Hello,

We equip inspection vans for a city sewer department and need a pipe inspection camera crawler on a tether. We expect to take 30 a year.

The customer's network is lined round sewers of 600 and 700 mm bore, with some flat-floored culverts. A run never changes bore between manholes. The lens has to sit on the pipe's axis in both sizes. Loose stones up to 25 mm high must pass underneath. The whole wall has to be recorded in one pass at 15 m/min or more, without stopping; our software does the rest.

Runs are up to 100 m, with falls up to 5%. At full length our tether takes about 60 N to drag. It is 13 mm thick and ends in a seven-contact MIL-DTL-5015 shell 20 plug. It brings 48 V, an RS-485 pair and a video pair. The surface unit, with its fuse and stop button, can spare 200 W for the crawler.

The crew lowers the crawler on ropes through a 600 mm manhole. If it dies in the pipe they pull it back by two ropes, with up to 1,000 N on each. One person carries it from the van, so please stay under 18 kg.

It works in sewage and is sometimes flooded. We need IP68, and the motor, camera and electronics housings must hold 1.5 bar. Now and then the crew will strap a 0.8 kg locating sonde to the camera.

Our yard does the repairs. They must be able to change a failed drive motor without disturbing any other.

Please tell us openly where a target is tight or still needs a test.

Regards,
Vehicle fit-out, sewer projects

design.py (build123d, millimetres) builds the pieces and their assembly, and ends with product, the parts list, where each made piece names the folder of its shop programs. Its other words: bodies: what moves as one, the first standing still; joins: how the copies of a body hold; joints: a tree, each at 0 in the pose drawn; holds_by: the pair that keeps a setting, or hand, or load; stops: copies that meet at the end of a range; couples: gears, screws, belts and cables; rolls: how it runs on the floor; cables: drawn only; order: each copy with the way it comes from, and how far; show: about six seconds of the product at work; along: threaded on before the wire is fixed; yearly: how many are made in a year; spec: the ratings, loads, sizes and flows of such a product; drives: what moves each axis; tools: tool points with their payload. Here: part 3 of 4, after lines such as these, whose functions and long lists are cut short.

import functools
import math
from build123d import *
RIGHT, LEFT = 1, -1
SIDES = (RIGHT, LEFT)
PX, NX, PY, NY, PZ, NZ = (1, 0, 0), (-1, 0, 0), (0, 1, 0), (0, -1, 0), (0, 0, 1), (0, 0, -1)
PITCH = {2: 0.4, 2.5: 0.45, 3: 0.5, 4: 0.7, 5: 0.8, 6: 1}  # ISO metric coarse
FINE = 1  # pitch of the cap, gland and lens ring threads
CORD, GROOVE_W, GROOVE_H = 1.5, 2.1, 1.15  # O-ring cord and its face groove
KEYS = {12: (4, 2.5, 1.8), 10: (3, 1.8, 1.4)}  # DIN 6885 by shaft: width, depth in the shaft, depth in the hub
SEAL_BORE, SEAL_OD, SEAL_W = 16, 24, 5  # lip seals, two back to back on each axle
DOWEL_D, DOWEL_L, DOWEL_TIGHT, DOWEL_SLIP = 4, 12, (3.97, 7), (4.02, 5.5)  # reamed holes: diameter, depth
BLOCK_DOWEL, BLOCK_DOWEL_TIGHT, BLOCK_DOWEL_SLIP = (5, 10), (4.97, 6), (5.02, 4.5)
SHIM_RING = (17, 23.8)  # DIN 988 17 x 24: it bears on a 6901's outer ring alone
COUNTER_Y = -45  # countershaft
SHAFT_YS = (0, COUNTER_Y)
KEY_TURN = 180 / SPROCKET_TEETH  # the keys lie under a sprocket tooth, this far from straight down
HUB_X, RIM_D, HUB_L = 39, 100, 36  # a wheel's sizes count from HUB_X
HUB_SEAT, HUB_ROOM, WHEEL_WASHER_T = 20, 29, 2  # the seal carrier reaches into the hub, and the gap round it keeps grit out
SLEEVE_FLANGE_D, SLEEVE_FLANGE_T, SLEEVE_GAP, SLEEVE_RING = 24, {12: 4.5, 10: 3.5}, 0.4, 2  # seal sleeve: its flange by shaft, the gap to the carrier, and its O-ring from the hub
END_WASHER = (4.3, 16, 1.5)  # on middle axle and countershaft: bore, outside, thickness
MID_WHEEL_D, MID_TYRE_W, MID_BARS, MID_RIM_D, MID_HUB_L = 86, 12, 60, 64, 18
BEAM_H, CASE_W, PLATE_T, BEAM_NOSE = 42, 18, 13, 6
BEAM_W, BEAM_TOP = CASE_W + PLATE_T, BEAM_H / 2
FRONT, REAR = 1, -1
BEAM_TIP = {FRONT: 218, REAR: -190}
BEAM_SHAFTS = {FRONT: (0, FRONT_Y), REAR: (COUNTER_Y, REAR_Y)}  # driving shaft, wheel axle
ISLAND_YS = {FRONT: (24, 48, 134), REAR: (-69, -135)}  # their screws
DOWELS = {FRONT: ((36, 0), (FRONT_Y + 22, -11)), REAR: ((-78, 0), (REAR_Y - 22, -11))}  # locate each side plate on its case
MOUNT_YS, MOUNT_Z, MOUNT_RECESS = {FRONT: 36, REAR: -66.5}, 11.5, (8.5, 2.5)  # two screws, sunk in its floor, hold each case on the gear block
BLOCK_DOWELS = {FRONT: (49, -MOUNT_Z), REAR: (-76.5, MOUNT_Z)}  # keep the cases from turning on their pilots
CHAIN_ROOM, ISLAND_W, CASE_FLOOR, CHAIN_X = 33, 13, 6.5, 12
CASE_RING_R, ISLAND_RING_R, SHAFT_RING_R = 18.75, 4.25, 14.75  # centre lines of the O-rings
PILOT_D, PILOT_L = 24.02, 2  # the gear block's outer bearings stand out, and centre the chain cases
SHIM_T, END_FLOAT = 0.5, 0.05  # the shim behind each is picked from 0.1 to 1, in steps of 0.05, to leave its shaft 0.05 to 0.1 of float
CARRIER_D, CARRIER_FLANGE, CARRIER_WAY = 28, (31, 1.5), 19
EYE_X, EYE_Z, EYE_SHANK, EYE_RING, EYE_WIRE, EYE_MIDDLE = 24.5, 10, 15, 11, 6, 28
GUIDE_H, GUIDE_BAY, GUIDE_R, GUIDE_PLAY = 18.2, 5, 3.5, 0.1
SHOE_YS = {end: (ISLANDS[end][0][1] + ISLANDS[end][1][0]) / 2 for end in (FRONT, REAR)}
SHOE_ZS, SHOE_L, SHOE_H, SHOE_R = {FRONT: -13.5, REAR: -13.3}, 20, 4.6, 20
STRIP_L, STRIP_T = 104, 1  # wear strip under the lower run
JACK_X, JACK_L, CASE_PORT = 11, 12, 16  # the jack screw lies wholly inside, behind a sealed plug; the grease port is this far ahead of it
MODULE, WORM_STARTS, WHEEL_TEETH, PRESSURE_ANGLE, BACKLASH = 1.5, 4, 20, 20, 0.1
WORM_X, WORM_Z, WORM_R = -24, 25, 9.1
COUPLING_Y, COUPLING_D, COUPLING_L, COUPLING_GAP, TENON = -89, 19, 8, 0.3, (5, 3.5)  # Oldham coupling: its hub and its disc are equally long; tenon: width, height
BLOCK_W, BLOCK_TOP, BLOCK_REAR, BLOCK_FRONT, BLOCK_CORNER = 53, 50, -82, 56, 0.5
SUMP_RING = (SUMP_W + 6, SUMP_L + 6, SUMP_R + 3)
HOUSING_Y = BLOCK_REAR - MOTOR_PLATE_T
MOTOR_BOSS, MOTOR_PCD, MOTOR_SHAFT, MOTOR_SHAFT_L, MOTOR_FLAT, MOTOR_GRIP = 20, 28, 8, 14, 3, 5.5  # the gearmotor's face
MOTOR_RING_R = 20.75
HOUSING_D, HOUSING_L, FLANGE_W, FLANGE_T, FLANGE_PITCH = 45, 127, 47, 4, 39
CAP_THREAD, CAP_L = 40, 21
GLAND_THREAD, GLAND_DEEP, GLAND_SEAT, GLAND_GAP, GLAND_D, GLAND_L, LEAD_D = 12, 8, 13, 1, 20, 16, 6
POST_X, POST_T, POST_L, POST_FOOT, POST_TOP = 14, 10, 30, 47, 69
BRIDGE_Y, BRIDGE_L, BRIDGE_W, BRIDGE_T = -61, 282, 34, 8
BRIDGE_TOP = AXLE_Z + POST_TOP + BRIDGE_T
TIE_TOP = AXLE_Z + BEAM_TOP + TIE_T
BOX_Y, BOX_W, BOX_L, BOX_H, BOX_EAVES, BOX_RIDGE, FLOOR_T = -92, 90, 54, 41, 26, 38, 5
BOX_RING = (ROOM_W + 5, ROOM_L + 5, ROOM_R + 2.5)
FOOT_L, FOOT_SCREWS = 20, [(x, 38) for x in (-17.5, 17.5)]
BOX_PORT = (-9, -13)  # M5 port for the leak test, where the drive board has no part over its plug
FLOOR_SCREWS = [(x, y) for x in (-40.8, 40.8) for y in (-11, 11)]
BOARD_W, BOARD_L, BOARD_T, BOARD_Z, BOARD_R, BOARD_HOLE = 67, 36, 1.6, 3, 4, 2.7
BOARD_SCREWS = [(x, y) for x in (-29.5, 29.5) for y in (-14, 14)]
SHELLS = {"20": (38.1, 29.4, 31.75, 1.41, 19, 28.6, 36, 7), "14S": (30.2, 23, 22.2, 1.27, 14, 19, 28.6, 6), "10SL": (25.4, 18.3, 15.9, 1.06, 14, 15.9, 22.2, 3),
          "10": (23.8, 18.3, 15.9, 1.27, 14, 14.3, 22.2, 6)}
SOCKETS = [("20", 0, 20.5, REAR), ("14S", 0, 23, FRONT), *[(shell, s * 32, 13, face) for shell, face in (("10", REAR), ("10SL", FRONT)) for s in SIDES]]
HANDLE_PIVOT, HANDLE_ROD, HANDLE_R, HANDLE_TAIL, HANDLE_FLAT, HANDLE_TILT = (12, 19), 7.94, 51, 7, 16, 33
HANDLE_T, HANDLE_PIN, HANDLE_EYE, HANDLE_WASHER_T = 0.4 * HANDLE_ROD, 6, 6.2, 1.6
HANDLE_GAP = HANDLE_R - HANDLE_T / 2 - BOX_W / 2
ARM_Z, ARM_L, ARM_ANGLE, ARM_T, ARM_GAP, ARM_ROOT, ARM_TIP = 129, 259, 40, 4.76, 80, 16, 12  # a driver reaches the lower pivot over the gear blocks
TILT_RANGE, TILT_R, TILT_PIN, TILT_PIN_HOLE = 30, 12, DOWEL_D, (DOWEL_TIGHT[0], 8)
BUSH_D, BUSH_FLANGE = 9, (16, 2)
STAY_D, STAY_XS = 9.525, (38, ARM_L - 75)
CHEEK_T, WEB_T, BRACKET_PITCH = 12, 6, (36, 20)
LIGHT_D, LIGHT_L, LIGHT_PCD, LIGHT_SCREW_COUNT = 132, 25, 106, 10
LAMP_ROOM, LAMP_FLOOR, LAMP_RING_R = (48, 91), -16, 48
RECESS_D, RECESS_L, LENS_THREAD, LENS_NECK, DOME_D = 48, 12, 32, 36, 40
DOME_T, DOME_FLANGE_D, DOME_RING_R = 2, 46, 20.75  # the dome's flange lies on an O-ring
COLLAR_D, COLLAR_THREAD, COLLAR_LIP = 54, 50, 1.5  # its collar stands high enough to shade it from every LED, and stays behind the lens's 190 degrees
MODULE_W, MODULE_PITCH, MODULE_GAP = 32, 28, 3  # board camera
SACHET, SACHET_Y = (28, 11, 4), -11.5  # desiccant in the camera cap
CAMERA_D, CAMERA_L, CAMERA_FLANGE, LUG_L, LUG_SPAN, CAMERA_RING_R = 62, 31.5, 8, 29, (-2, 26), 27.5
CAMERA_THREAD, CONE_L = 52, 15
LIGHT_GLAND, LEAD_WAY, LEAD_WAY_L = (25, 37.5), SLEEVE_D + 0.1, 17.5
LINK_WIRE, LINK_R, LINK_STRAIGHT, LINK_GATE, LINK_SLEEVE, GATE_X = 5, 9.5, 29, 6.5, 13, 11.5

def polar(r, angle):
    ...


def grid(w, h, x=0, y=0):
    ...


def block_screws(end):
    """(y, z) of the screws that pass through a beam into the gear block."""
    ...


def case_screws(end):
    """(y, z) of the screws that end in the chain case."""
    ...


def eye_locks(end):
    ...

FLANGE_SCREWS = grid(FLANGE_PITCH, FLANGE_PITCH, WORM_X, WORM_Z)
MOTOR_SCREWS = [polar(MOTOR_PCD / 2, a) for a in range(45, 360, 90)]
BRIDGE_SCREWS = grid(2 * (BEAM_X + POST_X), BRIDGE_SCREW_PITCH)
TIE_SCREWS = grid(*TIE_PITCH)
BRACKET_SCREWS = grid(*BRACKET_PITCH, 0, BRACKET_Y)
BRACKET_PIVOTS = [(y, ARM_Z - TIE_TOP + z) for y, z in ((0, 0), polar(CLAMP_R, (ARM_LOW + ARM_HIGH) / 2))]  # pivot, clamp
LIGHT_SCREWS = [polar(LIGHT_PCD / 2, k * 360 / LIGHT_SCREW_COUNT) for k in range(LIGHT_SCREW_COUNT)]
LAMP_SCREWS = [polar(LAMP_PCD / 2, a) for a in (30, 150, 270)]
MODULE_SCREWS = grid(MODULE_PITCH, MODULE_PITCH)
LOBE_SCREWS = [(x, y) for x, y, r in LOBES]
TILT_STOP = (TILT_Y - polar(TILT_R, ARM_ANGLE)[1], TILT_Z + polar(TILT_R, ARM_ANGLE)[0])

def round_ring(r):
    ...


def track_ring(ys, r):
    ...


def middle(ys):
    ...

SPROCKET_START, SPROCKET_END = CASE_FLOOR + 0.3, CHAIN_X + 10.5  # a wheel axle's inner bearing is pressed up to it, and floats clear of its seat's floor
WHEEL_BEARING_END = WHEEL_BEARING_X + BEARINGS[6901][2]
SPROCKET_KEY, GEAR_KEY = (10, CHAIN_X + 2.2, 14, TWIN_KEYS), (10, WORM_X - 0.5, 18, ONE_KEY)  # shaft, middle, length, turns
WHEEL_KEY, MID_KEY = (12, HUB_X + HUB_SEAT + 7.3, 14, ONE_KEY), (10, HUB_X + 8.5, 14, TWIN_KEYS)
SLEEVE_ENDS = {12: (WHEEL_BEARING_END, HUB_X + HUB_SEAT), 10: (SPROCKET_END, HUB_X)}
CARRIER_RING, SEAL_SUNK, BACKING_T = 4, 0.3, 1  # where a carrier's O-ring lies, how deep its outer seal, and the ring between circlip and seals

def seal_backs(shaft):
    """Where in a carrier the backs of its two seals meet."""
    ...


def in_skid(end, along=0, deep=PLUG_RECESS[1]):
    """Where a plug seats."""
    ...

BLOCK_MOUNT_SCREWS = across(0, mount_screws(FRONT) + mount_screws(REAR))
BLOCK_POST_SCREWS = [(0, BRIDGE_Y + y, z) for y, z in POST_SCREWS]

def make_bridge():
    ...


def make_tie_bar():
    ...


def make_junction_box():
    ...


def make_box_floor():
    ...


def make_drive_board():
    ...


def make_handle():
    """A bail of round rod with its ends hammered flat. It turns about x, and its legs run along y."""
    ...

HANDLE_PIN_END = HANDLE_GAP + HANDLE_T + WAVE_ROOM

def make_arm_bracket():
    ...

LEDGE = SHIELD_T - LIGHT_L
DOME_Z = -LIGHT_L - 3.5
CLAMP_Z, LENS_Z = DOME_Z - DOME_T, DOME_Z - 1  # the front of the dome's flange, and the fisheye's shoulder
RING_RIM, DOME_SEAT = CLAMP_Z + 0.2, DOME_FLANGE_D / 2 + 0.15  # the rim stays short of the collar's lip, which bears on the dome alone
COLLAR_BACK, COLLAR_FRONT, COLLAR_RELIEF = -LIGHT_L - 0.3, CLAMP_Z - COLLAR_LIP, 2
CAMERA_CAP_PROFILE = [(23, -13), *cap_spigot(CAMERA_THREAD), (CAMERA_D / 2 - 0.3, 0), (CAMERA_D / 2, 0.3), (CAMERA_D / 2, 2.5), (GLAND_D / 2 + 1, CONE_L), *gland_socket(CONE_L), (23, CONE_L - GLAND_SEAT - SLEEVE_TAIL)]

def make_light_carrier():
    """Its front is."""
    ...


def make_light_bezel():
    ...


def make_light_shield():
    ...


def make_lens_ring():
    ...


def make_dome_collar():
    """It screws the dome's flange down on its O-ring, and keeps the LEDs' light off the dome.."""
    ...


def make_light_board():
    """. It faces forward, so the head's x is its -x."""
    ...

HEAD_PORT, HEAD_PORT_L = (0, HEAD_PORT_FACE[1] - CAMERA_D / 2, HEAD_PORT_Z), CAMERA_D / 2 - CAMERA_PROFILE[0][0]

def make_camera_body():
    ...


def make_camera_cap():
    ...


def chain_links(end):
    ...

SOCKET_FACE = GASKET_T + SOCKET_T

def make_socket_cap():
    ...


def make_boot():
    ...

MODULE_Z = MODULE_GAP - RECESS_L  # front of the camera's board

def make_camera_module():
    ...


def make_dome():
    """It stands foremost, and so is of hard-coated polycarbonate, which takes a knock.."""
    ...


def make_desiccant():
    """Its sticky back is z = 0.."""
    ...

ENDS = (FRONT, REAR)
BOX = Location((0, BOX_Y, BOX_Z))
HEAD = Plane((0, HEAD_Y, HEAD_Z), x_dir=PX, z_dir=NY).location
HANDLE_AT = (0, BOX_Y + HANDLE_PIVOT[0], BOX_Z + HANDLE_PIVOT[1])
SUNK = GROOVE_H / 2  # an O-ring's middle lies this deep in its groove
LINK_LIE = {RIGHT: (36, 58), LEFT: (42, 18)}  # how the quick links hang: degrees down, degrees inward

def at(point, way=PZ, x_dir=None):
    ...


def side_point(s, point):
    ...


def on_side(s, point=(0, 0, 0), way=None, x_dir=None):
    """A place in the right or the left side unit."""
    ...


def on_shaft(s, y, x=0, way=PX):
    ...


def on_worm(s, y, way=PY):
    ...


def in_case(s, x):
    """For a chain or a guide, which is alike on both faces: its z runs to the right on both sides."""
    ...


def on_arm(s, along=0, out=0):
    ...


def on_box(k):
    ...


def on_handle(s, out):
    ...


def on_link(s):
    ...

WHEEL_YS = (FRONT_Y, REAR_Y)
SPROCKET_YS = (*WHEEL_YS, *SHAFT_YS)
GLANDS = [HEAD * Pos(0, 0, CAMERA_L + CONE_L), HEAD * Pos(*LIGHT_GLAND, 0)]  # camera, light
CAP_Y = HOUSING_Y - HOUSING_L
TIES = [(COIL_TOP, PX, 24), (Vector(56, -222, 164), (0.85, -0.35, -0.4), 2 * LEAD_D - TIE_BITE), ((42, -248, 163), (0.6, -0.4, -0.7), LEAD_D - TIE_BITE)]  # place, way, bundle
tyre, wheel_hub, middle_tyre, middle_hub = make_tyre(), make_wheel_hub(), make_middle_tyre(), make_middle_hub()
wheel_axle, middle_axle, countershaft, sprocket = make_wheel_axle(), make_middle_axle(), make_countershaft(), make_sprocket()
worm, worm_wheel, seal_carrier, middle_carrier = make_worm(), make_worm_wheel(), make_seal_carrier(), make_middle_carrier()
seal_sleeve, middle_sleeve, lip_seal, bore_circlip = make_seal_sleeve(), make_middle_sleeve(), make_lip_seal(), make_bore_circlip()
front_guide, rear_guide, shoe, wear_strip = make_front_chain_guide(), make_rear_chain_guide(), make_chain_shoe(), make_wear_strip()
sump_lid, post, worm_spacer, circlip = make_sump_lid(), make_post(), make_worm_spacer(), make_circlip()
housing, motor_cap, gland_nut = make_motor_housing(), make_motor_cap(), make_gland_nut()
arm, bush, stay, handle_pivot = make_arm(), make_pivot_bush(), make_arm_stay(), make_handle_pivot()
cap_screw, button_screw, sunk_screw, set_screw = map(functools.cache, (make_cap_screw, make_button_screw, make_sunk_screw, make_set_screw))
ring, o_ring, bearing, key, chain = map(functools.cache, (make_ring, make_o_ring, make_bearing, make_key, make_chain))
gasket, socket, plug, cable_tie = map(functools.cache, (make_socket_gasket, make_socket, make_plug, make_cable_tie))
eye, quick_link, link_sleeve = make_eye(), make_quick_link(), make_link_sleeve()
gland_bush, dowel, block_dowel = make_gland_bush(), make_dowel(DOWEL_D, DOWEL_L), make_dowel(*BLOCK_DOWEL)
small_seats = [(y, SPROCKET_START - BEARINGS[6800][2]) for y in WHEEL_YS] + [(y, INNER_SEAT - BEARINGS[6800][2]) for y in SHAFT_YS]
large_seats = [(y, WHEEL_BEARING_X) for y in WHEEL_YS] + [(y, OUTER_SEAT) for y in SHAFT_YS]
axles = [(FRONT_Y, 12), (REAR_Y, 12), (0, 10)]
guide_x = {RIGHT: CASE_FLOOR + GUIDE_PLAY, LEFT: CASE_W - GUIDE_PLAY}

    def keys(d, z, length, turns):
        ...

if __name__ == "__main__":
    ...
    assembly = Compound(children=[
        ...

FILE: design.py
        *[on_worm(s, y + SUNK) * o_ring(*round_ring(MOTOR_RING_R)) for s in SIDES for y in (BLOCK_REAR, HOUSING_Y)],  # Flange O-ring
        *[on_worm(s, HOUSING_Y, NY) * housing for s in SIDES],  # Motor housing
        *[on_side(s, (x, HOUSING_Y - FLANGE_T, z), NY) * cap_screw(4, 20) for s in SIDES for x, z in FLANGE_SCREWS],  # Flange screw
        *[on_worm(s, CAP_Y, NY) * motor_cap for s in SIDES],  # Motor cap
        *[on_worm(s, CAP_Y + 3) * o_ring(*round_ring(CAP_THREAD / 2 - 0.1)) for s in SIDES],  # Motor cap O-ring
        *[on_worm(s, CAP_Y - CAP_L + GLAND_SEAT, NY) * gland_bush for s in SIDES],  # Gland bush
        *[on_worm(s, CAP_Y - CAP_L - GLAND_GAP, NY) * gland_nut for s in SIDES],  # Blue gland nut
        *[on_shaft(s, 0) * middle_axle for s in SIDES],  # Middle axle
        *[on_shaft(s, COUNTER_Y) * countershaft for s in SIDES],  # Countershaft
        *[on_shaft(s, y) * wheel_axle for s in SIDES for y in WHEEL_YS],  # Wheel axle
        *[on_shaft(s, y, WORM_X) * worm_wheel for s in SIDES for y in SHAFT_YS],  # Worm wheel
        *[on_shaft(s, y) * piece for s in SIDES for y in SHAFT_YS for piece in keys(*GEAR_KEY)],  # Gear key
        *[on_shaft(s, y, CHAIN_X) * sprocket for s in SIDES for y in SPROCKET_YS],  # Sprocket
        *[on_shaft(s, y) * piece for s in SIDES for y in SPROCKET_YS for piece in keys(*SPROCKET_KEY)],  # Sprocket key
        *[on_shaft(s, COUNTER_Y, SPROCKET_END) * ring(*END_WASHER) for s in SIDES],  # Sprocket washer
        *[on_shaft(s, COUNTER_Y, SPROCKET_END + END_WASHER[2]) * button_screw(4, 10) for s in SIDES],  # Sprocket screw
        *[on_shaft(s, y, x) * bearing(6800)[0] for s in SIDES for y, x in small_seats],  # Small bearing inner
        *[on_shaft(s, y, x) * bearing(6800)[1] for s in SIDES for y, x in small_seats],  # Small bearing outer
        *[on_shaft(s, y, x) * bearing(6901)[0] for s in SIDES for y, x in large_seats],  # Large bearing inner
        *[on_shaft(s, y, x) * bearing(6901)[1] for s in SIDES for y, x in large_seats],  # Large bearing outer
        *[on_shaft(s, y, PILOT_L) * ring(*SHIM_RING, SHIM_T) for s in SIDES for y in SHAFT_YS],  # Bearing shim
        *[in_case(s, CHAIN_X) * chain(FRONT) for s in SIDES],  # Front chain
        *[in_case(s, CHAIN_X) * chain(REAR) for s in SIDES],  # Rear chain
        *[in_case(s, guide_x[s]) * front_guide for s in SIDES],  # Front chain guide
        *[in_case(s, guide_x[s]) * rear_guide for s in SIDES],  # Rear chain guide
        *[on_side(s, (CASE_FLOOR + GUIDE_PLAY, SHOE_YS[e], SHOE_ZS[e]), PX, (0, s, 0)) * shoe for s in SIDES for e in ENDS],  # Chain shoe
        *[on_side(s, (JACK_X, SHOE_YS[e], STRIP_T * (s == LEFT) - CHAIN_ROOM / 2), (0, 0, s), PY) * wear_strip for s in SIDES for e in ENDS],  # Wear strip
        *[on_side(s, (JACK_X, SHOE_YS[e], SHOE_ZS[e] - JACK_L), NZ) * set_screw(6, JACK_L) for s in SIDES for e in ENDS],  # Jack screw
        *[on_side(s, in_skid(e), NZ) * ring(6.2, 10, 1) for s in SIDES for e in ENDS],  # Jack seal
        *[on_side(s, in_skid(e), NZ) * Pos(0, 0, 1) * button_screw(6, 6) for s in SIDES for e in ENDS],  # Jack plug
        *[on_side(s, (-BLOCK_DOWEL_TIGHT[1], *BLOCK_DOWELS[e]), PX) * block_dowel for s in SIDES for e in ENDS],  # Block dowel
        *[on_side(s, (CASE_FLOOR - MOUNT_RECESS[1], y, z), PX) * button_screw(4, 12) for s in SIDES for _, y, z in BLOCK_MOUNT_SCREWS],  # Case screw
        *[on_side(s, (-SUNK, y, z), PX) * o_ring(*round_ring(ISLAND_RING_R)) for s in SIDES for _, y, z in BLOCK_MOUNT_SCREWS],  # Mount O-ring
        *[on_side(s, (CASE_W - DOWEL_TIGHT[1], y, z), PX) * dowel for s in SIDES for e in ENDS for y, z in DOWELS[e]],  # Dowel
        *[on_shaft(s, y, -SUNK) * o_ring(*round_ring(SHAFT_RING_R)) for s in SIDES for y in SHAFT_YS],  # Block O-ring
        *[on_side(s, (CASE_W - SUNK, middle(BEAM_SHAFTS[FRONT]), 0), PX, PY) * o_ring(*track_ring(BEAM_SHAFTS[FRONT], CASE_RING_R)) for s in SIDES],  # Front case O-ring
        *[on_side(s, (CASE_W - SUNK, middle(BEAM_SHAFTS[REAR]), 0), PX, PY) * o_ring(*track_ring(BEAM_SHAFTS[REAR], CASE_RING_R)) for s in SIDES],  # Rear case O-ring
        *[on_shaft(s, y, CASE_W - SUNK) * o_ring(*round_ring(ISLAND_RING_R)) for s in SIDES for e in ENDS for y in ISLAND_YS[e]],  # Island O-ring
        *[on_shaft(s, y, CASE_W) * seal_carrier for s in SIDES for y in WHEEL_YS],  # Seal carrier

        *[on_shaft(s, 0, CASE_W) * middle_carrier for s in SIDES],  # Middle carrier
        *[on_shaft(s, y, CASE_W + CARRIER_RING) * o_ring(*round_ring(CARRIER_D / 2 - 0.6)) for s in SIDES for y, _ in axles],  # Carrier O-ring
        *[on_shaft(s, y, WHEEL_BEARING_END) * bore_circlip for s in SIDES for y in WHEEL_YS],  # Carrier circlip
        *[on_shaft(s, y, CASE_W + seal_backs(12) - SEAL_W, NX) * ring(*SHIM_RING, BACKING_T) for s in SIDES for y in WHEEL_YS],  # Backing ring
        *[on_shaft(s, y, CASE_W + seal_backs(d), way) * lip_seal for s in SIDES for y, d in axles for way in (NX, PX)],  # Axle seal
        *[on_shaft(s, y) * seal_sleeve for s in SIDES for y in WHEEL_YS],  # Seal sleeve
        *[on_shaft(s, 0) * middle_sleeve for s in SIDES],  # Middle sleeve
        *[on_shaft(s, y, SLEEVE_ENDS[12][1] - SLEEVE_RING) * o_ring(*round_ring(6.6)) for s in SIDES for y in WHEEL_YS],  # Axle O-ring
        *[on_shaft(s, 0, SLEEVE_ENDS[10][1] - SLEEVE_RING) * o_ring(*round_ring(5.6)) for s in SIDES],  # Middle axle O-ring
        *[on_side(s, (BEAM_W, y, z), PX) * cap_screw(4, 40) for s in SIDES for e in ENDS for y, z in block_screws(e)],  # Beam screw
        *[on_side(s, (BEAM_W, y, z), PX) * cap_screw(4, 20) for s in SIDES for e in ENDS for y, z in case_screws(e)],  # Plate screw
        *[on_side(s, (EYE_X, BEAM_TIP[e], EYE_Z), (0, e, 0), PZ) * eye for s in SIDES for e in ENDS],  # Eye bolt
        *[on_side(s, p, PZ) * set_screw(3, 8) for s in SIDES for e in ENDS for p in eye_locks(e)],  # Eye set screw
        *[on_link(s) * quick_link for s in SIDES],  # Quick link
        *[on_link(s) * at((GATE_X, LINK_R, 0), PX) * link_sleeve for s in SIDES],  # Link sleeve
        *[at(place, way) * cable_tie(bundle) for place, way, bundle in TIES[:1]],  # Coil tie
        *[at(place, way) * cable_tie(bundle) for place, way, bundle in TIES[1:2]],  # Twin tie
        *[at(place, way) * cable_tie(bundle) for place, way, bundle in TIES[2:]],  # Lead tie
        *[on_shaft(s, y, HUB_X) * wheel_hub for s in SIDES for y in WHEEL_YS],  # Wheel hub
        *[on_shaft(s, y, HUB_X) * tyre for s in SIDES for y in WHEEL_YS],  # Tyre
        *[on_shaft(s, y) * piece for s in SIDES for y in WHEEL_YS for piece in keys(*WHEEL_KEY)],  # Wheel key
        *[on_shaft(s, y, HUB_X + HUB_L) * ring(5.3, 15, WHEEL_WASHER_T) for s in SIDES for y in WHEEL_YS],  # Wheel washer
        *[on_shaft(s, y, HUB_X + HUB_L + WHEEL_WASHER_T) * button_screw(5, 16) for s in SIDES for y in WHEEL_YS],  # Wheel screw
        *[on_shaft(s, 0, HUB_X) * middle_hub for s in SIDES],  # Middle hub
        *[on_shaft(s, 0, HUB_X) * middle_tyre for s in SIDES],  # Middle tyre
        *[on_shaft(s, 0) * piece for s in SIDES for piece in keys(*MID_KEY)],  # Middle key
        *[on_shaft(s, 0, HUB_X + MID_HUB_L) * ring(*END_WASHER) for s in SIDES],  # Middle washer
        *[on_shaft(s, 0, HUB_X + MID_HUB_L + END_WASHER[2]) * cap_screw(4, 10) for s in SIDES],  # Middle screw
        *[on_side(s, (0, BRIDGE_Y, 0)) * Rot(0, 0, 90 - 90 * s) * post for s in SIDES],  # Post
        *[on_side(s, (POST_X + POST_T / 2, y, z), PX) * cap_screw(4, 25) for s in SIDES for x, y, z in BLOCK_POST_SCREWS],  # Post screw
        Location((0, BRIDGE_Y, BRIDGE_TOP)) * make_bridge(),  # Bridge-1
        *[Location((x, BRIDGE_Y + y, BRIDGE_TOP)) * sunk_screw(4, 16) for x, y in BRIDGE_SCREWS],  # Bridge screw
        Location((0, 0, TIE_TOP)) * make_tie_bar(),  # Tie bar-1
        *[Location((x, y, TIE_TOP)) * cap_screw(5, 20) for x, y in TIE_SCREWS],  # Tie screw
        BOX * make_junction_box(),  # Junction box-1
        BOX * make_box_floor(),  # Box floor-1
        BOX * Pos(0, 0, SUNK) * o_ring(*BOX_RING),  # Box O-ring-1
        *[BOX * at((x, y, -FLOOR_T), NZ) * sunk_screw(3, 10) for x, y in FLOOR_SCREWS],  # Floor screw
        *[BOX * Pos(x, y, 0) * cap_screw(5, 12) for x, y in FOOT_SCREWS],  # Foot screw
        BOX * at((*BOX_PORT, -FLOOR_T), NZ) * ring(5.1, 9, 1),  # Port seal-3
        BOX * at((*BOX_PORT, -FLOOR_T - 1), NZ) * button_screw(5, 6),  # Port screw-3
        *[on_side(s, in_skid(e, CASE_PORT), NZ) * ring(5.1, 9, 1) for s in SIDES for e in ENDS],  # Port seal
        *[on_side(s, in_skid(e, CASE_PORT), NZ) * Pos(0, 0, 1) * button_screw(5, 6) for s in SIDES for e in ENDS],  # Port screw
        BOX * Pos(0, 0, BOARD_Z) * make_drive_board(),  # Drive board-1
        *[BOX * Pos(x, y, BOARD_Z + BOARD_T) * button_screw(2.5, 5) for x, y in BOARD_SCREWS],  # Board screw
        on_box(0) * gasket("20"),  # Tether gasket-1
        on_box(0) * socket("20"),  # Tether socket-1
        on_box(0) * plug("20"),  # Tether plug-1
        on_box(0) * make_boot(),  # Tether boot-1
        on_box(1) * gasket("14S"),  # Camera gasket-1
        on_box(1) * socket("14S"),  # Camera socket-1
        on_box(1) * plug("14S"),  # Camera plug-1
        *[on_box(k) * gasket("10") for k in (2, 3)],  # Motor gasket
        on_box(2) * socket("10"),  # Left motor socket-1
        on_box(3) * socket("10"),  # Right motor socket-1
        on_box(2) * Rot(0, 0, 20) * plug("10"),  # Left motor plug-1
        on_box(3) * Rot(0, 0, 40) * plug("10"),  # Right motor plug-1
        *[on_box(k) * gasket("10SL") for k in (4, 5)],  # Small gasket
        *[on_box(k) * socket("10SL") for k in (4, 5)],  # Small socket
        on_box(4) * Rot(0, 0, 60) * plug("10SL"),  # Small plug-1
        on_box(5) * make_socket_cap(),  # Socket cap-1
        *[on_box(k) * Pos(x, y, SOCKET_FACE) * button_screw(3, 8) for k, (shell, *_) in enumerate(SOCKETS) for x, y in grid(SHELLS[shell][1], SHELLS[shell][1])],  # Socket screw
        Location(HANDLE_AT, (180 - HANDLE_TILT, 0, 0)) * make_handle(),  # Handle-1
        *[on_handle(s, 0) * handle_pivot for s in SIDES],  # Handle pivot
        *[on_handle(s, HANDLE_GAP + HANDLE_T + 0.05) * ring(6.4, 12, 0.5) for s in SIDES],  # Wave washer
        *[on_handle(s, HANDLE_PIN_END) * ring(4.3, 12, HANDLE_WASHER_T) for s in SIDES],  # Handle washer
        *[on_handle(s, HANDLE_PIN_END + HANDLE_WASHER_T) * button_screw(4, 16) for s in SIDES],  # Handle screw
        Location((0, 0, TIE_TOP)) * make_arm_bracket(),  # Arm bracket-1
        *[Location((x, y, TIE_TOP + WEB_T)) * cap_screw(5, 16) for x, y in BRACKET_SCREWS],  # Bracket screw
        *[on_arm(s) * arm for s in SIDES],  # Arm
        *[on_arm(LEFT, x, -ARM_GAP) * stay for x in STAY_XS],  # Arm stay
        *[on_arm(s, x, ARM_T) * sunk_screw(4, 12) for s in SIDES for x in STAY_XS],  # Stay screw
        *[on_arm(s, x, ARM_T) * bush for x in (0, ARM_L) for s in SIDES],  # Pivot bush
        *[on_arm(s, x, ARM_T + BUSH_FLANGE[1]) * cap_screw(6, 16) for x in (0, ARM_L) for s in SIDES],  # Pivot screw
        *[at((s * (ARM_GAP / 2 + ARM_T), BRACKET_PIVOTS[1][0], TIE_TOP + BRACKET_PIVOTS[1][1]), (s, 0, 0)) * ring(6.4, 12, 1.6) for s in SIDES],  # Clamp washer
        *[at((s * (ARM_GAP / 2 + ARM_T + 1.6), BRACKET_PIVOTS[1][0], TIE_TOP + BRACKET_PIVOTS[1][1]), (s, 0, 0)) * cap_screw(6, 16) for s in SIDES],  # Clamp screw
        HEAD * make_camera_body(),  # Camera body-1
        HEAD * at(HEAD_PORT, NY) * ring(5.1, 9, 1),  # Port seal-8
        HEAD * at(HEAD_PORT, NY) * Pos(0, 0, 1) * button_screw(5, 6),  # Port screw-8
        *[HEAD * at((s * (ARM_GAP / 2 - TILT_PIN_HOLE[1]), *TILT_STOP), (s, 0, 0)) * dowel for s in SIDES],  # Tilt pin
        *[HEAD * Pos(x, y, CAMERA_FLANGE) * cap_screw(4, 16) for x, y in LOBE_SCREWS],  # Camera screw
        HEAD * Pos(0, 0, -SUNK) * o_ring(*round_ring(CAMERA_RING_R)),  # Camera O-ring-1
        HEAD * Pos(0, 0, CAMERA_L) * make_camera_cap(),  # Camera cap-1
        HEAD * Pos(0, 0, CAMERA_L - 3) * o_ring(*round_ring(CAMERA_THREAD / 2 - 0.1)),  # Camera cap O-ring-1
        HEAD * at((0, SACHET_Y, CAMERA_L + CAMERA_CAP_PROFILE[-1][1]), NZ, PX) * make_desiccant(),  # Desiccant-1
        *[place * Pos(0, 0, -GLAND_SEAT) * gland_bush for place in GLANDS],  # Gland bush
        *[place * Pos(0, 0, GLAND_GAP) * gland_nut for place in GLANDS],  # Red gland nut
        HEAD * make_light_carrier(),  # Light carrier-1
        HEAD * make_camera_module(),  # Camera module-1
        *[HEAD * Pos(x, y, -RECESS_L) * ring(2.2, 4, MODULE_GAP) for x, y in MODULE_SCREWS],  # Module spacer
        *[HEAD * Pos(x, y, MODULE_Z + BOARD_T) * cap_screw(2, 8) for x, y in MODULE_SCREWS],  # Module screw
        HEAD * Location((0, 0, LAMP_FLOOR), (0, 180, 0)) * make_light_board(),  # Light board-1
        *[HEAD * at((x, y, LAMP_FLOOR - BOARD_T), NZ) * button_screw(2.5, 5) for x, y in LAMP_SCREWS],  # Board screw
        HEAD * Pos(0, 0, LEDGE + SUNK) * o_ring(*round_ring(LAMP_RING_R)),  # Shield O-ring-1
        HEAD * make_light_shield(),  # Light shield-1
        HEAD * make_light_bezel(),  # Light bezel-1
        *[HEAD * Pos(x, y, 0) * button_screw(3, 30) for x, y in LIGHT_SCREWS],  # Light screw
        HEAD * make_lens_ring(),  # Lens ring-1
        HEAD * Pos(0, 0, LEDGE - 2.2) * o_ring(*round_ring(LENS_NECK / 2 - 0.5)),  # Lens O-ring-1
        HEAD * Pos(0, 0, DOME_Z + SUNK) * o_ring(*round_ring(DOME_RING_R)),  # Dome O-ring-1
        HEAD * make_dome(),  # Dome-1
        HEAD * make_dome_collar(),  # Dome collar-1
    ])


# ---- The product
def one(name, s, count=1, k=0):
    """The k-th of the `count` copies that each side has of a piece."""
    return f"{name}-{(s == LEFT) * count + k + 1}"


def each(name, s, count):
    return [one(name, s, count, k) for k in range(count)]


def pair(name, s, count=1, k=0):
    """The k-th of the `count` pairs that each side has of a piece."""
    return each(name, s, 2 * count)[2 * k:2 * k + 2]


def all_of(name, count, first=1):
    return [f"{name}-{k}" for k in range(first, first + count)]


def made(folder, material, finish, *threads):
    return {"folder": folder, "material": material, "finish": finish, **({"threads": list(threads)} if threads else {})}


def thread(male, d, pitch, start, stop):
    return {"male": male, "d": d, "pitch": pitch, "from": [0, 0, start], "to": [0, 0, stop]}


def bought(name, material, finish, grams, *threads):
    return {"bought": name, "material": material, "finish": finish, "grams": grams, **({"threads": list(threads)} if threads else {})}


def stainless(name):
    return {"bought": name, "finish": "stainless steel"}


def laid_ring(w, h, r):
    """An O-ring laid into a groove that isn't round."""
    length = 2 * (w + h) - 8 * r + 2 * math.pi * r
    return bought(f"O-ring {length / math.pi - CORD:.0f} x {CORD} NBR 70", "rubber NBR", "black rubber", round(length * 0.0022, 1))


def shell_thread(male, shell):
    _, _, d, pitch, barrel, *_ = SHELLS[shell]
    return thread(male, d, pitch, 7, SOCKET_FACE + barrel)


ALLOY, STAINLESS, HARD_STAINLESS, ACETAL = "aluminium 6061-T6", "stainless steel 303", "stainless steel 420", "acetal (POM)"
BLUE, RED, BLACK, SILVER, OLIVE = "#1a248c anodised aluminium", "#b0202e anodised aluminium", "#141418 anodised aluminium", "aluminium", "#5c6450 paint"
GEARMOTOR = "planetary gear motor 36 mm, 48 V, 45 W, 1.15 A, 23:1, 210 rpm, 1.53 N m, Hall encoder"
WORM_SET = "of a worm gear set, 25 mm centres, 5:1, module 1.5, 6.5 N m"
QUICK_LINK = "quick link 5 mm, 280 kg, stainless A4"
MOTOR_KEYING = (("Left", "N"), ("Right", "W"))
GLAND_NUT_THREAD = thread(True, GLAND_THREAD, FINE, -GLAND_DEEP, -2)
PIECES = {
    "Tyre": made("tyre", "rubber NR", "black rubber"),
    "Wheel hub": made("wheel_hub", ALLOY, SILVER),
    "Middle tyre": made("middle_tyre", "rubber NR", "#2c2c2c rubber"),
    "Middle hub": made("middle_hub", ALLOY, SILVER),
    "Wheel axle": made("wheel_axle", STAINLESS, "stainless steel"),
    "Middle axle": made("middle_axle", STAINLESS, "stainless steel"),
    "Countershaft": made("countershaft", STAINLESS, "stainless steel"),
    "Seal carrier": made("seal_carrier", STAINLESS, "stainless steel"),
    "Middle carrier": made("middle_carrier", STAINLESS, "stainless steel"),
    "Sprocket": made("sprocket", "alloy steel 42CrMo4", "steel"),
    "Seal sleeve": made("seal_sleeve", HARD_STAINLESS, "stainless steel"),
    "Middle sleeve": made("middle_sleeve", HARD_STAINLESS, "stainless steel"),
    "Worm shaft": made("worm_shaft", "alloy steel 42CrMo4", "steel"),
    "Worm spacer": made("worm_spacer", STAINLESS, "stainless steel"),
    "Right front chain case": made("right_front_chain_case", ALLOY, SILVER),
    "Left front chain case": made("left_front_chain_case", ALLOY, SILVER),
    "Right rear chain case": made("right_rear_chain_case", ALLOY, BLUE),
    "Left rear chain case": made("left_rear_chain_case", ALLOY, BLUE),
    "Front chain guide": made("front_chain_guide", ACETAL, "white plastic"),
    "Rear chain guide": made("rear_chain_guide", ACETAL, "white plastic"),
    "Chain shoe": made("chain_shoe", ACETAL, "white plastic"),
    "Wear strip": made("wear_strip", ACETAL, "white plastic"),
    "Right front plate": made("right_front_plate", ALLOY, SILVER),
    "Left front plate": made("left_front_plate", ALLOY, SILVER),
    "Right rear plate": made("right_rear_plate", ALLOY, BLUE),
    "Left rear plate": made("left_rear_plate", ALLOY, BLUE),
    "Right gear block": made("right_gear_block", ALLOY, BLUE),
    "Left gear block": made("left_gear_block", ALLOY, BLUE),
    "Sump lid": made("sump_lid", ALLOY, BLUE),
    "Right motor plate": made("right_motor_plate", ALLOY, BLUE),
    "Left motor plate": made("left_motor_plate", ALLOY, BLUE),
    "Motor housing": made("motor_housing", ALLOY, BLUE, thread(False, CAP_THREAD, FINE, HOUSING_L - 13.5, HOUSING_L - 6)),
    "Motor cap": made("motor_cap", ALLOY, BLUE, thread(True, CAP_THREAD, FINE, -13, -7.7), thread(False, GLAND_THREAD, FINE, CAP_L - GLAND_DEEP, CAP_L)),
    "Blue gland nut": made("gland_nut", ALLOY, BLUE, GLAND_NUT_THREAD),
    "Red gland nut": made("gland_nut", ALLOY, RED, GLAND_NUT_THREAD),
    "Post": made("post", ALLOY, BLUE),
    "Bridge": made("bridge", ALLOY, BLUE),
    "Tie bar": made("tie_bar", ALLOY, BLUE),
    "Junction box": made("junction_box", ALLOY, BLUE),
    "Box floor": made("box_floor", ALLOY, BLUE),
    "Drive board": made("drive_board", "FR4", "green"),
    "Handle": made("handle", "mild steel S235", "#e2d23c paint"),
    "Handle pivot": made("handle_pivot", STAINLESS, "stainless steel"),
    "Arm bracket": made("arm_bracket", ALLOY, BLACK),
    "Arm": made("arm", ALLOY, BLACK),
    "Arm stay": made("arm_stay", ALLOY, BLACK),
    "Pivot bush": made("pivot_bush", STAINLESS, "stainless steel"),
    "Camera body": made("camera_body", ALLOY, RED, thread(False, CAMERA_THREAD, FINE, CAMERA_L - 13.5, CAMERA_L - 6)),
    "Camera cap": made("camera_cap", ALLOY, RED, thread(True, CAMERA_THREAD, FINE, -13, -7.7), thread(False, GLAND_THREAD, FINE, CONE_L - GLAND_DEEP, CONE_L)),
    "Light carrier": made("light_carrier", ALLOY, BLACK, thread(False, LENS_THREAD, FINE, LEDGE, -RECESS_L),
                          {"male": False, "d": GLAND_THREAD, "pitch": FINE, "from": [*LIGHT_GLAND, 0], "to": [*LIGHT_GLAND, -GLAND_DEEP]}),
    "Light bezel": made("light_bezel", ALLOY, BLACK),
    "Light shield": made("light_shield", "PC", "clear"),
    "Lens ring": made("lens_ring", ALLOY, BLACK, thread(True, LENS_THREAD, FINE, -RECESS_L - 1, LEDGE + 1.8), thread(True, COLLAR_THREAD, FINE, -LIGHT_L, RING_RIM)),
    "Dome collar": made("dome_collar", ALLOY, BLACK, thread(False, COLLAR_THREAD, FINE, COLLAR_BACK, CLAMP_Z + COLLAR_RELIEF)),
    "Light board": made("light_board", "FR4", "white"),
    "Gearhead": {**bought(GEARMOTOR, "steel", "steel", 190), "threads": [{"male": False, "d": 3, "pitch": PITCH[3], "from": [x, y, 0], "to": [x, y, -7]} for x, y in MOTOR_SCREWS]},
    "Motor": bought(GEARMOTOR, "steel", "blackened steel", 340),
    "Encoder": bought(GEARMOTOR, "PA6", "black plastic", 15),
    "Motor shaft": bought(GEARMOTOR, "steel C45", "steel", 8),
    "Coupling hub": {**bought("Oldham coupling hub 19, D-bore 8, stainless steel, 7 N m", "stainless steel 303", "stainless steel", 15),
                     "threads": [{"male": False, "d": 4, "pitch": PITCH[4], "from": [COUPLING_D / 2, 0, COUPLING_L / 2], "to": [MOTOR_FLAT, 0, COUPLING_L / 2]}]},
    "Coupling disc": bought("Oldham coupling disc 19, through bore, bronze, 7 N m", "phosphor bronze", "bronze", 12),
    "Worm": bought(f"worm {WORM_SET}: 4 starts, case-hardened, flanks ground, bore 10", "case-hardening steel 16MnCr5", "bright steel", 39),
    "Worm wheel": bought(f"throated wheel {WORM_SET}: 20 teeth, CuSn12, bore 10 with keyway", "phosphor bronze", "bronze", 93),
    "Worm pin": bought("slotted spring pin ISO 8752 3 x 14, heavy duty, 6.32 kN", "spring steel", "blackened spring steel", 0.5),
    **{f"{name} chain": bought(f"roller chain 25H (heavy 04C), simplex, {chain_links(end)} pitches, working load 1 kN", "steel", "grey steel", grams) for name, end, grams in (("Front", FRONT, 67), ("Rear", REAR, 52))},
    "Jack plug": stainless("ISO7380 M6x6"),
    "Jack seal": bought("sealing ring DIN 7603 A 6 x 10 x 1, aluminium", "aluminium", "aluminium", 0.1),
    "Dowel": stainless("ISO2338 4x12"),
    "Block dowel": stainless("ISO2338 5x10"),
    "Bearing shim": bought("shim ring DIN 988 17 x 24 x 0.5, picked from a set", "steel", "bright steel", 0.9),
    "Backing ring": bought("shim ring DIN 988 17 x 24 x 1", "steel", "bright steel", 1.7),
    **{f"{name} bearing {part}": {"bought": f"BEARING {number}"} for name, number in (("Small", 6800), ("Large", 6901), ("Front worm", 6900), ("Rear worm", 6902)) for part in ("inner", "outer")},
    **{f"{name} key": bought(f"parallel key DIN6885 A {KEYS[d][0]} x {KEYS[d][0]} x {length}, steel C45", "steel C45", "bright steel", round(KEYS[d][0] ** 2 * length * 0.0074, 2))
       for name, (d, _, length, _) in (("Gear", GEAR_KEY), ("Sprocket", SPROCKET_KEY))},
    **{f"{name} key": bought(f"parallel key DIN6885 A {KEYS[d][0]} x {KEYS[d][0]} x {length}, stainless A4", "stainless steel 316", "stainless steel", round(KEYS[d][0] ** 2 * length * 0.0074, 2))
       for name, (d, _, length, _) in (("Wheel", WHEEL_KEY), ("Middle", MID_KEY))},
    "Worm circlip": bought("shaft circlip DIN 471 15 x 1, groove 14.3 x 1.1", "spring steel", "blackened spring steel", 0.7),
    "Carrier circlip": bought("bore circlip DIN 472 24 x 1.2, groove 25.2 x 1.3", "spring steel", "blackened spring steel", 1.4),
    "Axle seal": bought(f"rotary shaft seal {SEAL_BORE} x {SEAL_OD} x {SEAL_W}, pressure type for 5 bar, stainless spring, nbr", "rubber NBR", "black rubber", 3),
    **{f"{name} O-ring": {"bought": f"ORING {bore}x{CORD}"} for name, bore in (("Flange", 40), ("Motor cap", 38), ("Block", 28), ("Island", 7), ("Mount", 7), ("Carrier", 25), ("Axle", 12), ("Middle axle", 10),
                                                                               ("Camera", 53.5), ("Camera cap", 50), ("Shield", 94.5), ("Lens", 33.5), ("Dome", 40))},
    "Sump O-ring": laid_ring(*SUMP_RING),
    "Box O-ring": laid_ring(*BOX_RING),
    **{f"{name} case O-ring": laid_ring(*track_ring(BEAM_SHAFTS[end], CASE_RING_R)) for name, end in (("Front", FRONT), ("Rear", REAR))},
    "Gland bush": bought("cable sleeve grommet for 6 mm cable, collar 11, NBR", "rubber NBR", "black rubber", 1.3),
    "Port seal": bought("sealing ring DIN 7603 A 5 x 9 x 1, aluminium", "aluminium", "aluminium", 0.1),
    # The jack screws have a locking patch of polyamide (DIN 267-28), which keeps any setting.
    **{f"{name} screw": stainless(size) for name, size in (
        ("Lid", "ISO4762 M3x10"), ("Port", "ISO7380 M5x6"), ("Motor", "ISO4762 M3x10"), ("Worm set", "ISO4026 M4x5"), ("Flange", "ISO4762 M4x20"), ("Beam", "ISO4762 M4x40"),
        ("Plate", "ISO4762 M4x20"), ("Eye set", "ISO4026 M3x8"), ("Wheel", "ISO7380 M5x16"), ("Middle", "ISO4762 M4x10"), ("Post", "ISO4762 M4x25"), ("Bridge", "ISO10642 M4x16"),
        ("Tie", "ISO4762 M5x20"), ("Floor", "ISO10642 M3x10"), ("Foot", "ISO4762 M5x12"), ("Board", "ISO7380 M2.5x5"), ("Socket", "ISO7380 M3x8"), ("Handle", "ISO7380 M4x16"),
        ("Bracket", "ISO4762 M5x16"), ("Stay", "ISO10642 M4x12"), ("Pivot", "ISO4762 M6x16"), ("Clamp", "ISO4762 M6x16"), ("Camera", "ISO4762 M4x16"), ("Module", "ISO4762 M2x8"),
        ("Light", "ISO7380 M3x30"), ("Jack", "ISO4026 M6x12"), ("Case", "ISO7380 M4x12"), ("Sprocket", "ISO7380 M4x10"))},
    "Wheel washer": bought("thick washer DIN 7349 M5, 15 x 2, stainless A2", "stainless steel 304", "stainless steel", 2.4),
    **{f"{name} washer": bought("fender washer M4, 16 x 1.5, stainless A2", "stainless steel 304", "stainless steel", 2.2) for name in ("Middle", "Sprocket")},
    "Handle washer": bought("thick washer DIN 7349 M4, 12 x 1.6, stainless A2", "stainless steel 304", "stainless steel", 1.2),
    "Clamp washer": stainless("ISO7089 M6"),
    "Wave washer": stainless("DIN137 M6"),  # drawn flat; its waves span the room and press on both sides
    "Tilt pin": stainless("ISO2338 4x12"),
    "Module spacer": bought("round spacer M2 x 3, plain, outside 4, brass", "brass", "brass", 0.2),
    "Eye bolt": bought("long-neck eye bolt M6 x 15, ring 16 inside, 120 kg, stainless A4", "stainless steel 316", "stainless steel", 23, thread(True, 6, PITCH[6], -EYE_SHANK, 0)),
    "Quick link": bought(QUICK_LINK, "stainless steel 316", "stainless steel", 17),
    "Link sleeve": bought(QUICK_LINK, "stainless steel 316", "stainless steel", 5),
    "Coil tie": bought("releasable cable tie 4.8 x 120, white nylon", "PA6", "white plastic", 1),
    "Twin tie": bought("releasable cable tie 4.8 x 100, white nylon", "PA6", "white plastic", 0.8),
    "Lead tie": bought("releasable cable tie 4.8 x 80, white nylon", "PA6", "white plastic", 0.7),
    "Tether socket": bought("box socket shell 20, 7 contacts, 23 A, IP68", "aluminium", OLIVE, 42, shell_thread(True, "20")),
    "Tether plug": bought("straight plug with potted back shell, shell 20, 7 contacts, 23 A, IP68", "aluminium", OLIVE, 85, shell_thread(False, "20")),
    "Tether boot": bought("strain relief boot for shell 20 plug, 13 mm cable", "rubber CR", "black rubber", 20),
    "Camera socket": bought("box socket shell 14S, 6 contacts, 13 A, IP68", "aluminium", OLIVE, 20, shell_thread(True, "14S")),
    "Camera plug": bought("straight plug with cable clamp, shell 14S, 6 contacts, 13 A, IP68", "aluminium", OLIVE, 48, shell_thread(False, "14S")),
    # The two motor leads have their inserts turned differently, so that every plug fits one live socket only
    **{f"{name} motor socket": bought(f"threaded miniature box socket, insert 10-6 in position {key}, 6 contacts, 7.5 A, IP68", "aluminium", OLIVE, 11, shell_thread(True, "10")) for name, key in MOTOR_KEYING},
    **{f"{name} motor plug": bought(f"threaded miniature plug with cable clamp, insert 10-6 in position {key}, 6 contacts, 7.5 A, IP68", "aluminium", OLIVE, 30, shell_thread(False, "10")) for name, key in MOTOR_KEYING},
    "Small socket": bought("box socket shell 10SL, 3 contacts, 13 A, IP68", "aluminium", OLIVE, 12, shell_thread(True, "10SL")),
    "Small plug": bought("straight plug with cable clamp, shell 10SL, 3 contacts, 13 A, IP68", "aluminium", OLIVE, 30, shell_thread(False, "10SL")),
    "Socket cap": bought("protective cap for shell 10SL socket", "aluminium", OLIVE, 9, shell_thread(False, "10SL")),
    **{f"{name} gasket": bought(f"flange gasket for shell {shell} socket, 1 mm neoprene", "rubber CR", "black rubber", 0.6)
       for name, shell in (("Tether", "20"), ("Camera", "14S"), ("Motor", "10"), ("Small", "10SL"))},
    "Camera module": bought("board camera 32 x 32 with 190 degree M12 fisheye lens, 12 V 1.5 W", "FR4 and glass", "black plastic", 32),
    "Dome": bought("flanged optical dome 40 x 2, flange 46, hard-coated polycarbonate, IK10", "PC", "clear", 6.4),
    "Desiccant": bought("self-adhesive desiccant sachet 28 x 11 x 4, molecular sieve", "fabric", "white plastic", 1),
}

NAME = {RIGHT: "right", LEFT: "left"}
SHAFTS = ("front wheel", "rear wheel", "middle axle", "countershaft")  # in the order of SPROCKET_YS


def handed(s, name):
    return f"{NAME[s].title()} {name}-1"


def shaft_copy(s, k):
    return one("Wheel axle", s, 2, k) if k < 2 else one(("Middle axle", "Countershaft")[k - 2], s)


def rings(name, s, count=1, k=0):
    return [one(f"{name} bearing {part}", s, count, k) for part in ("inner", "outer")]


def side_bodies(s):
    common = [[shaft_copy(s, k)] + [one(name, s, 4, k) for name in ("Sprocket", "Small bearing inner", "Large bearing inner")] + pair("Sprocket key", s, 4, k) for k in range(4)]
    for k in range(2):
        common[k] += [one(name, s, 2, k) for name in ("Wheel hub", "Tyre", "Wheel key", "Wheel washer", "Wheel screw", "Seal sleeve", "Axle O-ring")]
        common[k + 2] += [one(name, s, 2, k) for name in ("Worm wheel", "Gear key")]
    common[2] += [one(f"Middle {name}", s) for name in ("hub", "tyre", "washer", "screw", "sleeve", "axle O-ring")] + pair("Middle key", s)
    common[3] += [one("Sprocket washer", s), one("Sprocket screw", s)]
    worm_copies = [one(name, s) for name in ("Worm shaft", "Motor shaft", "Coupling hub", "Coupling disc", "Worm set screw", "Worm circlip", "Worm spacer", "Rear worm bearing inner", "Front worm bearing inner")]
    worm_copies += each("Worm", s, 2) + each("Worm pin", s, 2)
    return {f"{NAME[s]} {name}": copies for name, copies in zip((*SHAFTS, "worm"), (*common, worm_copies))}


def side_joints(s):
    places = [((0, y, 0), NX) for y in SPROCKET_YS] + [((WORM_X, 0, WORM_Z), PY)]
    return [{"name": f"{NAME[s]} {name}", "type": "hinge", "on": "frame", "moves": f"{NAME[s]} {name}", "at": side_point(s, point), "axis": way} for name, (point, way) in zip((*SHAFTS, "worm"), places)]


def side_couples(s):
    front, rear, mid, counter, worm_joint = (f"{NAME[s]} {name}" for name in (*SHAFTS, "worm"))
    sprockets, wheels, ratio = each("Sprocket", s, 4), each("Worm wheel", s, 2), -WHEEL_TEETH / WORM_STARTS
    return [{"follows": counter, "drive": rear, "between": [sprockets[3], sprockets[1]], "belt": one("Rear chain", s)},
            {"follows": worm_joint, "drive": counter, "ratio": ratio, "between": [one("Worm", s, 2, 1), wheels[1]]},
            {"follows": mid, "drive": worm_joint, "ratio": 1 / ratio, "between": [wheels[0], one("Worm", s, 2, 0)]},
            {"follows": front, "drive": mid, "between": [sprockets[0], sprockets[2]], "belt": one("Front chain", s)}]


def side_joins(s):
    block, plates = handed(s, "gear block"), [handed(s, "front plate"), handed(s, "rear plate")]
    cases, carriers = [handed(s, "front chain case"), handed(s, "rear chain case")], [*each("Seal carrier", s, 2), one("Middle carrier", s)]
    joins = [[one("Rear worm bearing outer", s), block], *[[one(f"{end} worm bearing inner", s), one("Worm shaft", s)] for end in ("Rear", "Front")]]
    joins += [[carrier, plates[k % 2]] for k, carrier in enumerate(carriers)] + [[seal, carriers[k // 2]] for k, seal in enumerate(each("Axle seal", s, 6))]
    joins += [[dowel, cases[k // 2]] for k, dowel in enumerate(each("Dowel", s, 4))] + [list(pinned) for pinned in zip(each("Worm pin", s, 2), each("Worm", s, 2))]
    for k in range(2):
        joins += [[one("Small bearing inner", s, 4, k), shaft_copy(s, k)], [one("Large bearing inner", s, 4, k + 2), shaft_copy(s, k + 2)], [one("Small bearing outer", s, 4, k + 2), block]]
        joins += [[one("Large bearing outer", s, 4, k), carriers[k]], [one("Sprocket", s, 4, k), shaft_copy(s, k)], [one("Block dowel", s, 2, k), block]]
    glued = [[one("Tyre", s, 2, k), one("Wheel hub", s, 2, k)] for k in range(2)] + [[one("Middle tyre", s), one("Middle hub", s)]]
    # No anvil reaches the gear block's blind bearings: their journals slide in with 0.02 of play, and a removable anaerobic retaining compound with activator keeps the rings from creeping
    glued += [[one("Small bearing inner", s, 4, k), shaft_copy(s, k)] for k in (2, 3)]
    # A wheel axle's outer bearing slides on with the side plate, and the wheel's screw clamps its inner ring between shoulder and seal sleeve
    # The other inner rings are pressed on ground js5 seats, up to a shoulder, before their shafts go in; they are drawn without interference
    return [[*copies, "press"] for copies in joins] + [[*copies, "glue"] for copies in glued] + [[one("Quick link", s), one("Eye bolt", s, 2, 1), "linked"]]


def put(copies, way=None, travel=30):
    copies = [copies] if isinstance(copies, str) else copies
    return {"put": copies, "from": way, "travel": travel} if way else {"put": copies}


def in_place(copies, how):
    return {**put(copies), "in_place": how}


def put_keys(*keys):
    """Each into its keyway; a second lies opposite the first."""
    down, ahead = polar(1, KEY_TURN)
    return [put(key, (0, way * ahead, -way * down), 10) for key, way in zip(keys, (1, -1))]


def group(name, *steps):
    return {"group": name, "steps": list(steps)}

def link_order(s):
    """The link's sleeve is run back, and the eye goes in by the gate and round into the bow."""
    link = Plane(on_link(s))
    hook = {"put": [one("Eye bolt", s, 2, 1)], "turn": {"at": tuple(link.origin), "axis": tuple(link.z_dir), "angle": -90 - s * LINK_LIE[s][1]},
            "path": [tuple(link.x_dir * GATE_X), tuple(link.y_dir * 48)], "aside": {one("Link sleeve", s): tuple(link.x_dir * (LINK_SLEEVE + LINK_GATE) / 2)}}
    return group(f"{NAME[s]} rope eye", put([one("Quick link", s), one("Link sleeve", s)]), hook)


def side_order(s):
    """One side unit, built on the bench."""
    out, inward, side = (s, 0, 0), (-s, 0, 0), NAME[s]
    steps = [
        put(handed(s, "gear block")),
        put(each("Block dowel", s, 2), out, 15),
        group(f"{side} worm shaft", put(one("Worm shaft", s)), put(rings("Rear worm", s), NY), in_place(one("Worm circlip", s), "opened"),
              *[step for k in (1, 0) for step in (put(one("Worm", s, 2, k), PY, 100), put(one("Worm pin", s, 2, k), PZ))], put(one("Worm spacer", s), PY), put(rings("Front worm", s), PY)),
        put(f"@{side} worm shaft", NY, 120),
        put(one("Coupling disc", s), NY),
        group(f"{side} motor unit", put([one(name, s) for name in ("Gearhead", "Motor", "Encoder", "Motor shaft")]), put(one("Coupling hub", s), PY), put(one("Worm set screw", s), PZ),
              put(handed(s, "motor plate"), PY), put(each("Motor screw", s, 4), PY)),
        put(one("Flange O-ring", s, 2, 0), NY, 10),
        put(f"@{side} motor unit", NY),
        put(one("Flange O-ring", s, 2, 1), NY, 135),
        put(one("Motor housing", s), NY, 135),
        put(each("Flange screw", s, 4), NY),
        group(f"{side} cap", put(one("Motor cap", s)), put(one("Motor cap O-ring", s), PY, 15)),
        put(f"@{side} cap", NY),
        put(one("Gland bush", s), NY, 40),
        put(one("Blue gland nut", s), NY, 40),
    ]
    for k in (2, 3):
        steps += [put(rings("Small", s, 4, k), out, 50), put(one("Worm wheel", s, 2, k - 2), NZ, 45),
                  group(f"{side} {SHAFTS[k]} with key", put(shaft_copy(s, k)), put(rings("Large", s, 4, k), out, 70), *put_keys(one("Gear key", s, 2, k - 2))),
                  put(f"@{side} {SHAFTS[k]} with key", out, 50), put(one("Bearing shim", s, 2, k - 2), out, 65), *put_keys(*pair("Sprocket key", s, 4, k))]
    steps += [put(one("Sump O-ring", s), NZ, 10), put(one("Sump lid", s), NZ), put(each("Lid screw", s, 4), NZ), put(one("Port seal", s), NZ), put(one("Port screw", s), NZ),
              put(each("Block O-ring", s, 2) + each("Mount O-ring", s, 4), out, 65)]
    for k, end in enumerate(("Front", "Rear")):
        carrier = [put(one("Seal carrier", s, 2, k)), put(one("Carrier O-ring", s, 3, k), out, 40), put(rings("Large", s, 4, k), out), in_place(one("Carrier circlip", s, 2, k), "opened"),
                   put(one("Backing ring", s, 2, k), out, 15), *[put(one("Axle seal", s, 6, 2 * k + n), out, 15) for n in range(2)]]
        plate = [put(handed(s, f"{end.lower()} plate")), put(f"@{side} {end.lower()} carrier", inward, 45)]
        if k == 0:
            steps.append(group(f"{side} middle carrier", put(one("Middle carrier", s)), put(one("Carrier O-ring", s, 3, 2), out, 15), *[put(one("Axle seal", s, 6, n), out, 15) for n in (4, 5)]))
            plate.append(put(f"@{side} middle carrier", inward))
        port = 4 + 2 * (s == LEFT) + k
        steps += [group(f"{side} {end.lower()} case", put(handed(s, f"{end.lower()} chain case")), put(each("Dowel", s, 4)[2 * k:2 + 2 * k], out)),
                  put(f"@{side} {end.lower()} case", out, 65),
                  put(pair("Case screw", s, 2, k), out), put(one("Wear strip", s, 2, k), out), put(one("Chain shoe", s, 2, k), out),
                  # The chain is closed round both sprockets on the bench, and they go in as one. Its connecting link is drawn as a plain one
                  group(f"{side} {end.lower()} chain drive", put(shaft_copy(s, k)), *put_keys(*pair("Sprocket key", s, 4, k)), put(one("Sprocket", s, 4, k), inward), put(rings("Small", s, 4, k), inward),
                        put(one("Sprocket", s, 4, k + 2), out), in_place(one(f"{end} chain", s), "wound")),
                  put(f"@{side} {end.lower()} chain drive", out, 65),
                  *[put(one("Sprocket washer", s), out), put(one("Sprocket screw", s), out)] * k,
                  put(one(f"{end} chain guide", s), out),  # with the shoe right down
                  *[put(one(f"Jack {name}", s, 2, k), NZ) for name in ("screw", "seal", "plug")], put(f"Port seal-{port}", NZ), put(f"Port screw-{port}", NZ),
                  put([one(f"{end} case O-ring", s), *each("Island O-ring", s, 5)[3 * k:3 + 2 * k]], out, 65),
                  group(f"{side} {end.lower()} carrier", *carrier),
                  group(f"{side} {end.lower()} plate", *plate),
                  put(f"@{side} {end.lower()} plate", out, 65),
                  put(each("Beam screw", s, 7)[4 * k:4 + 3 * k] + each("Plate screw", s, 4)[2 * k:2 + 2 * k], out, 45),
                  *([put(one("Eye bolt", s, 2), PY)] if k == 0 else [link_order(s), put(f"@{side} rope eye", NY)]),
                  put(each("Eye set screw", s, 4)[2 * k:2 + 2 * k], PZ)]
    for sleeve, o_ring in [*zip(each("Seal sleeve", s, 2), each("Axle O-ring", s, 2)), (one("Middle sleeve", s), one("Middle axle O-ring", s))]:
        steps += [group(f"{sleeve} with its ring", put(sleeve), put(o_ring, out, 15)), put(f"@{sleeve} with its ring", out, 45)]
    return [*steps, put(one("Post", s), out), put(each("Post screw", s, 2), out)]


def wheel_order(s):
    out, steps = (s, 0, 0), []
    wheels = [[one(f"Middle {name}", s) for name in ("hub", "tyre", "washer", "screw")] + pair("Middle key", s)]
    wheels += [[one(name, s, 2, k) for name in ("Wheel hub", "Tyre", "Wheel washer", "Wheel screw", "Wheel key")] for k in range(2)]
    for hub, rubber, washer, screw, *wheel_keys in wheels:
        steps += [*put_keys(*wheel_keys), group(f"wheel on {hub}", put(hub), put(rubber, out, 45)), put(f"@wheel on {hub}", out, 45), put(washer, out), put(screw, out)]
    return steps


SOCKET_COPIES = [("Tether gasket-1", "Tether socket-1", "Tether plug-1"), ("Camera gasket-1", "Camera socket-1", "Camera plug-1"),
                 ("Motor gasket-1", "Left motor socket-1", "Left motor plug-1"), ("Motor gasket-2", "Right motor socket-1", "Right motor plug-1"),
                 ("Small gasket-1", "Small socket-1", "Small plug-1"), ("Small gasket-2", "Small socket-2", "Socket cap-1")]
BOX_ORDER = [
    put("Junction box-1"),
    *[step for k, (flat, part, _) in enumerate(SOCKET_COPIES) for step in (put(copies, (0, SOCKETS[k][3], 0)) for copies in (flat, part, all_of("Socket screw", 4, 4 * k + 1)))],
    put("Box O-ring-1", NZ, 10),
    group("box floor", put("Box floor-1"), put("Drive board-1", PZ), put(all_of("Board screw", 4), PZ)),
    put("@box floor", NZ),
    put(all_of("Floor screw", 4), NZ), put("Port seal-3", NZ), put("Port screw-3", NZ),
    group("handle with pivots", put("Handle-1"), put("Handle pivot-1", NX, 20), put("Handle pivot-2", PX, 20)),
    put("@handle with pivots", PZ, 60),
    *[put(one(name, s), (s, 0, 0)) for s in SIDES for name in ("Wave washer", "Handle washer", "Handle screw")],
]
HEAD_ORDER = [
    put("Light carrier-1"), put("Light board-1", PY), put(all_of("Board screw", 3, 5), PY), put("Shield O-ring-1", PY), put("Light shield-1", PY), put("Light bezel-1", PY), put(all_of("Light screw", 10), NY, 40),
    group("lens ring", put("Lens ring-1"), put("Lens O-ring-1", NY, 15)), put("@lens ring", PY), put("Dome O-ring-1", PY), put("Dome-1", PY), put("Dome collar-1", PY),
    put(all_of("Module spacer", 4), NY), put("Camera module-1", NY, 45), put(all_of("Module screw", 4), NY), put("Camera O-ring-1", NY), put("Camera body-1", NY), put(all_of("Camera screw", 4), NY, 40),
    put("Tilt pin-1", PX), put("Tilt pin-2", NX),
    group("camera cap", put("Camera cap-1"), put("Camera cap O-ring-1", PY, 15), put("Desiccant-1", PY)), put("@camera cap", NY), put(all_of("Gland bush", 2, 3), NY, 50), put(all_of("Red gland nut", 2), NY, 50),
    put("Port seal-8", NZ), put("Port screw-8", NZ),
]
ORDER = [
    *side_order(RIGHT),
    put("Tie bar-1", PZ, 40), put(all_of("Tie screw", 2, 3), PZ, 40),
    group("left side unit", *side_order(LEFT)), put("@left side unit", NX, 40), put(all_of("Tie screw", 2), PZ, 40),
    put("Bridge-1", PZ), put(all_of("Bridge screw", 4), PZ),
    put("Arm bracket-1", PZ), put(all_of("Bracket screw", 4), PZ, 50),
    group("head", *HEAD_ORDER),
    group("mast", put("Arm-1"), put(all_of("Arm stay", 2), NX), put(all_of("Stay screw", 2), PX), put("@head", NX), put("Pivot bush-3", PX), put("Pivot screw-3", PX),
          put("Arm-2", NX), put(all_of("Stay screw", 2, 3), NX), put("Pivot bush-4", NX), put("Pivot screw-4", NX)),
    put("@mast", PZ, 60),
    *[put(copies, (s, 0, 0), 20) for s in SIDES for copies in ([one("Pivot bush", s), one("Clamp washer", s)], [one("Pivot screw", s), one("Clamp screw", s)])],
    group("junction box", *BOX_ORDER), put("@junction box", PZ), put(all_of("Foot screw", 2), PZ, 50),
    group("tether end", put("Tether plug-1"), put("Tether boot-1", NY)),
    *[put("@tether end" if k == 0 else mate, (0, SOCKETS[k][3], 0), 18) for k, (_, _, mate) in enumerate(SOCKET_COPIES)],
    *wheel_order(RIGHT), *wheel_order(LEFT),
    in_place(["Coil tie-1", "Twin tie-1", "Lead tie-1"], "tied"),
]
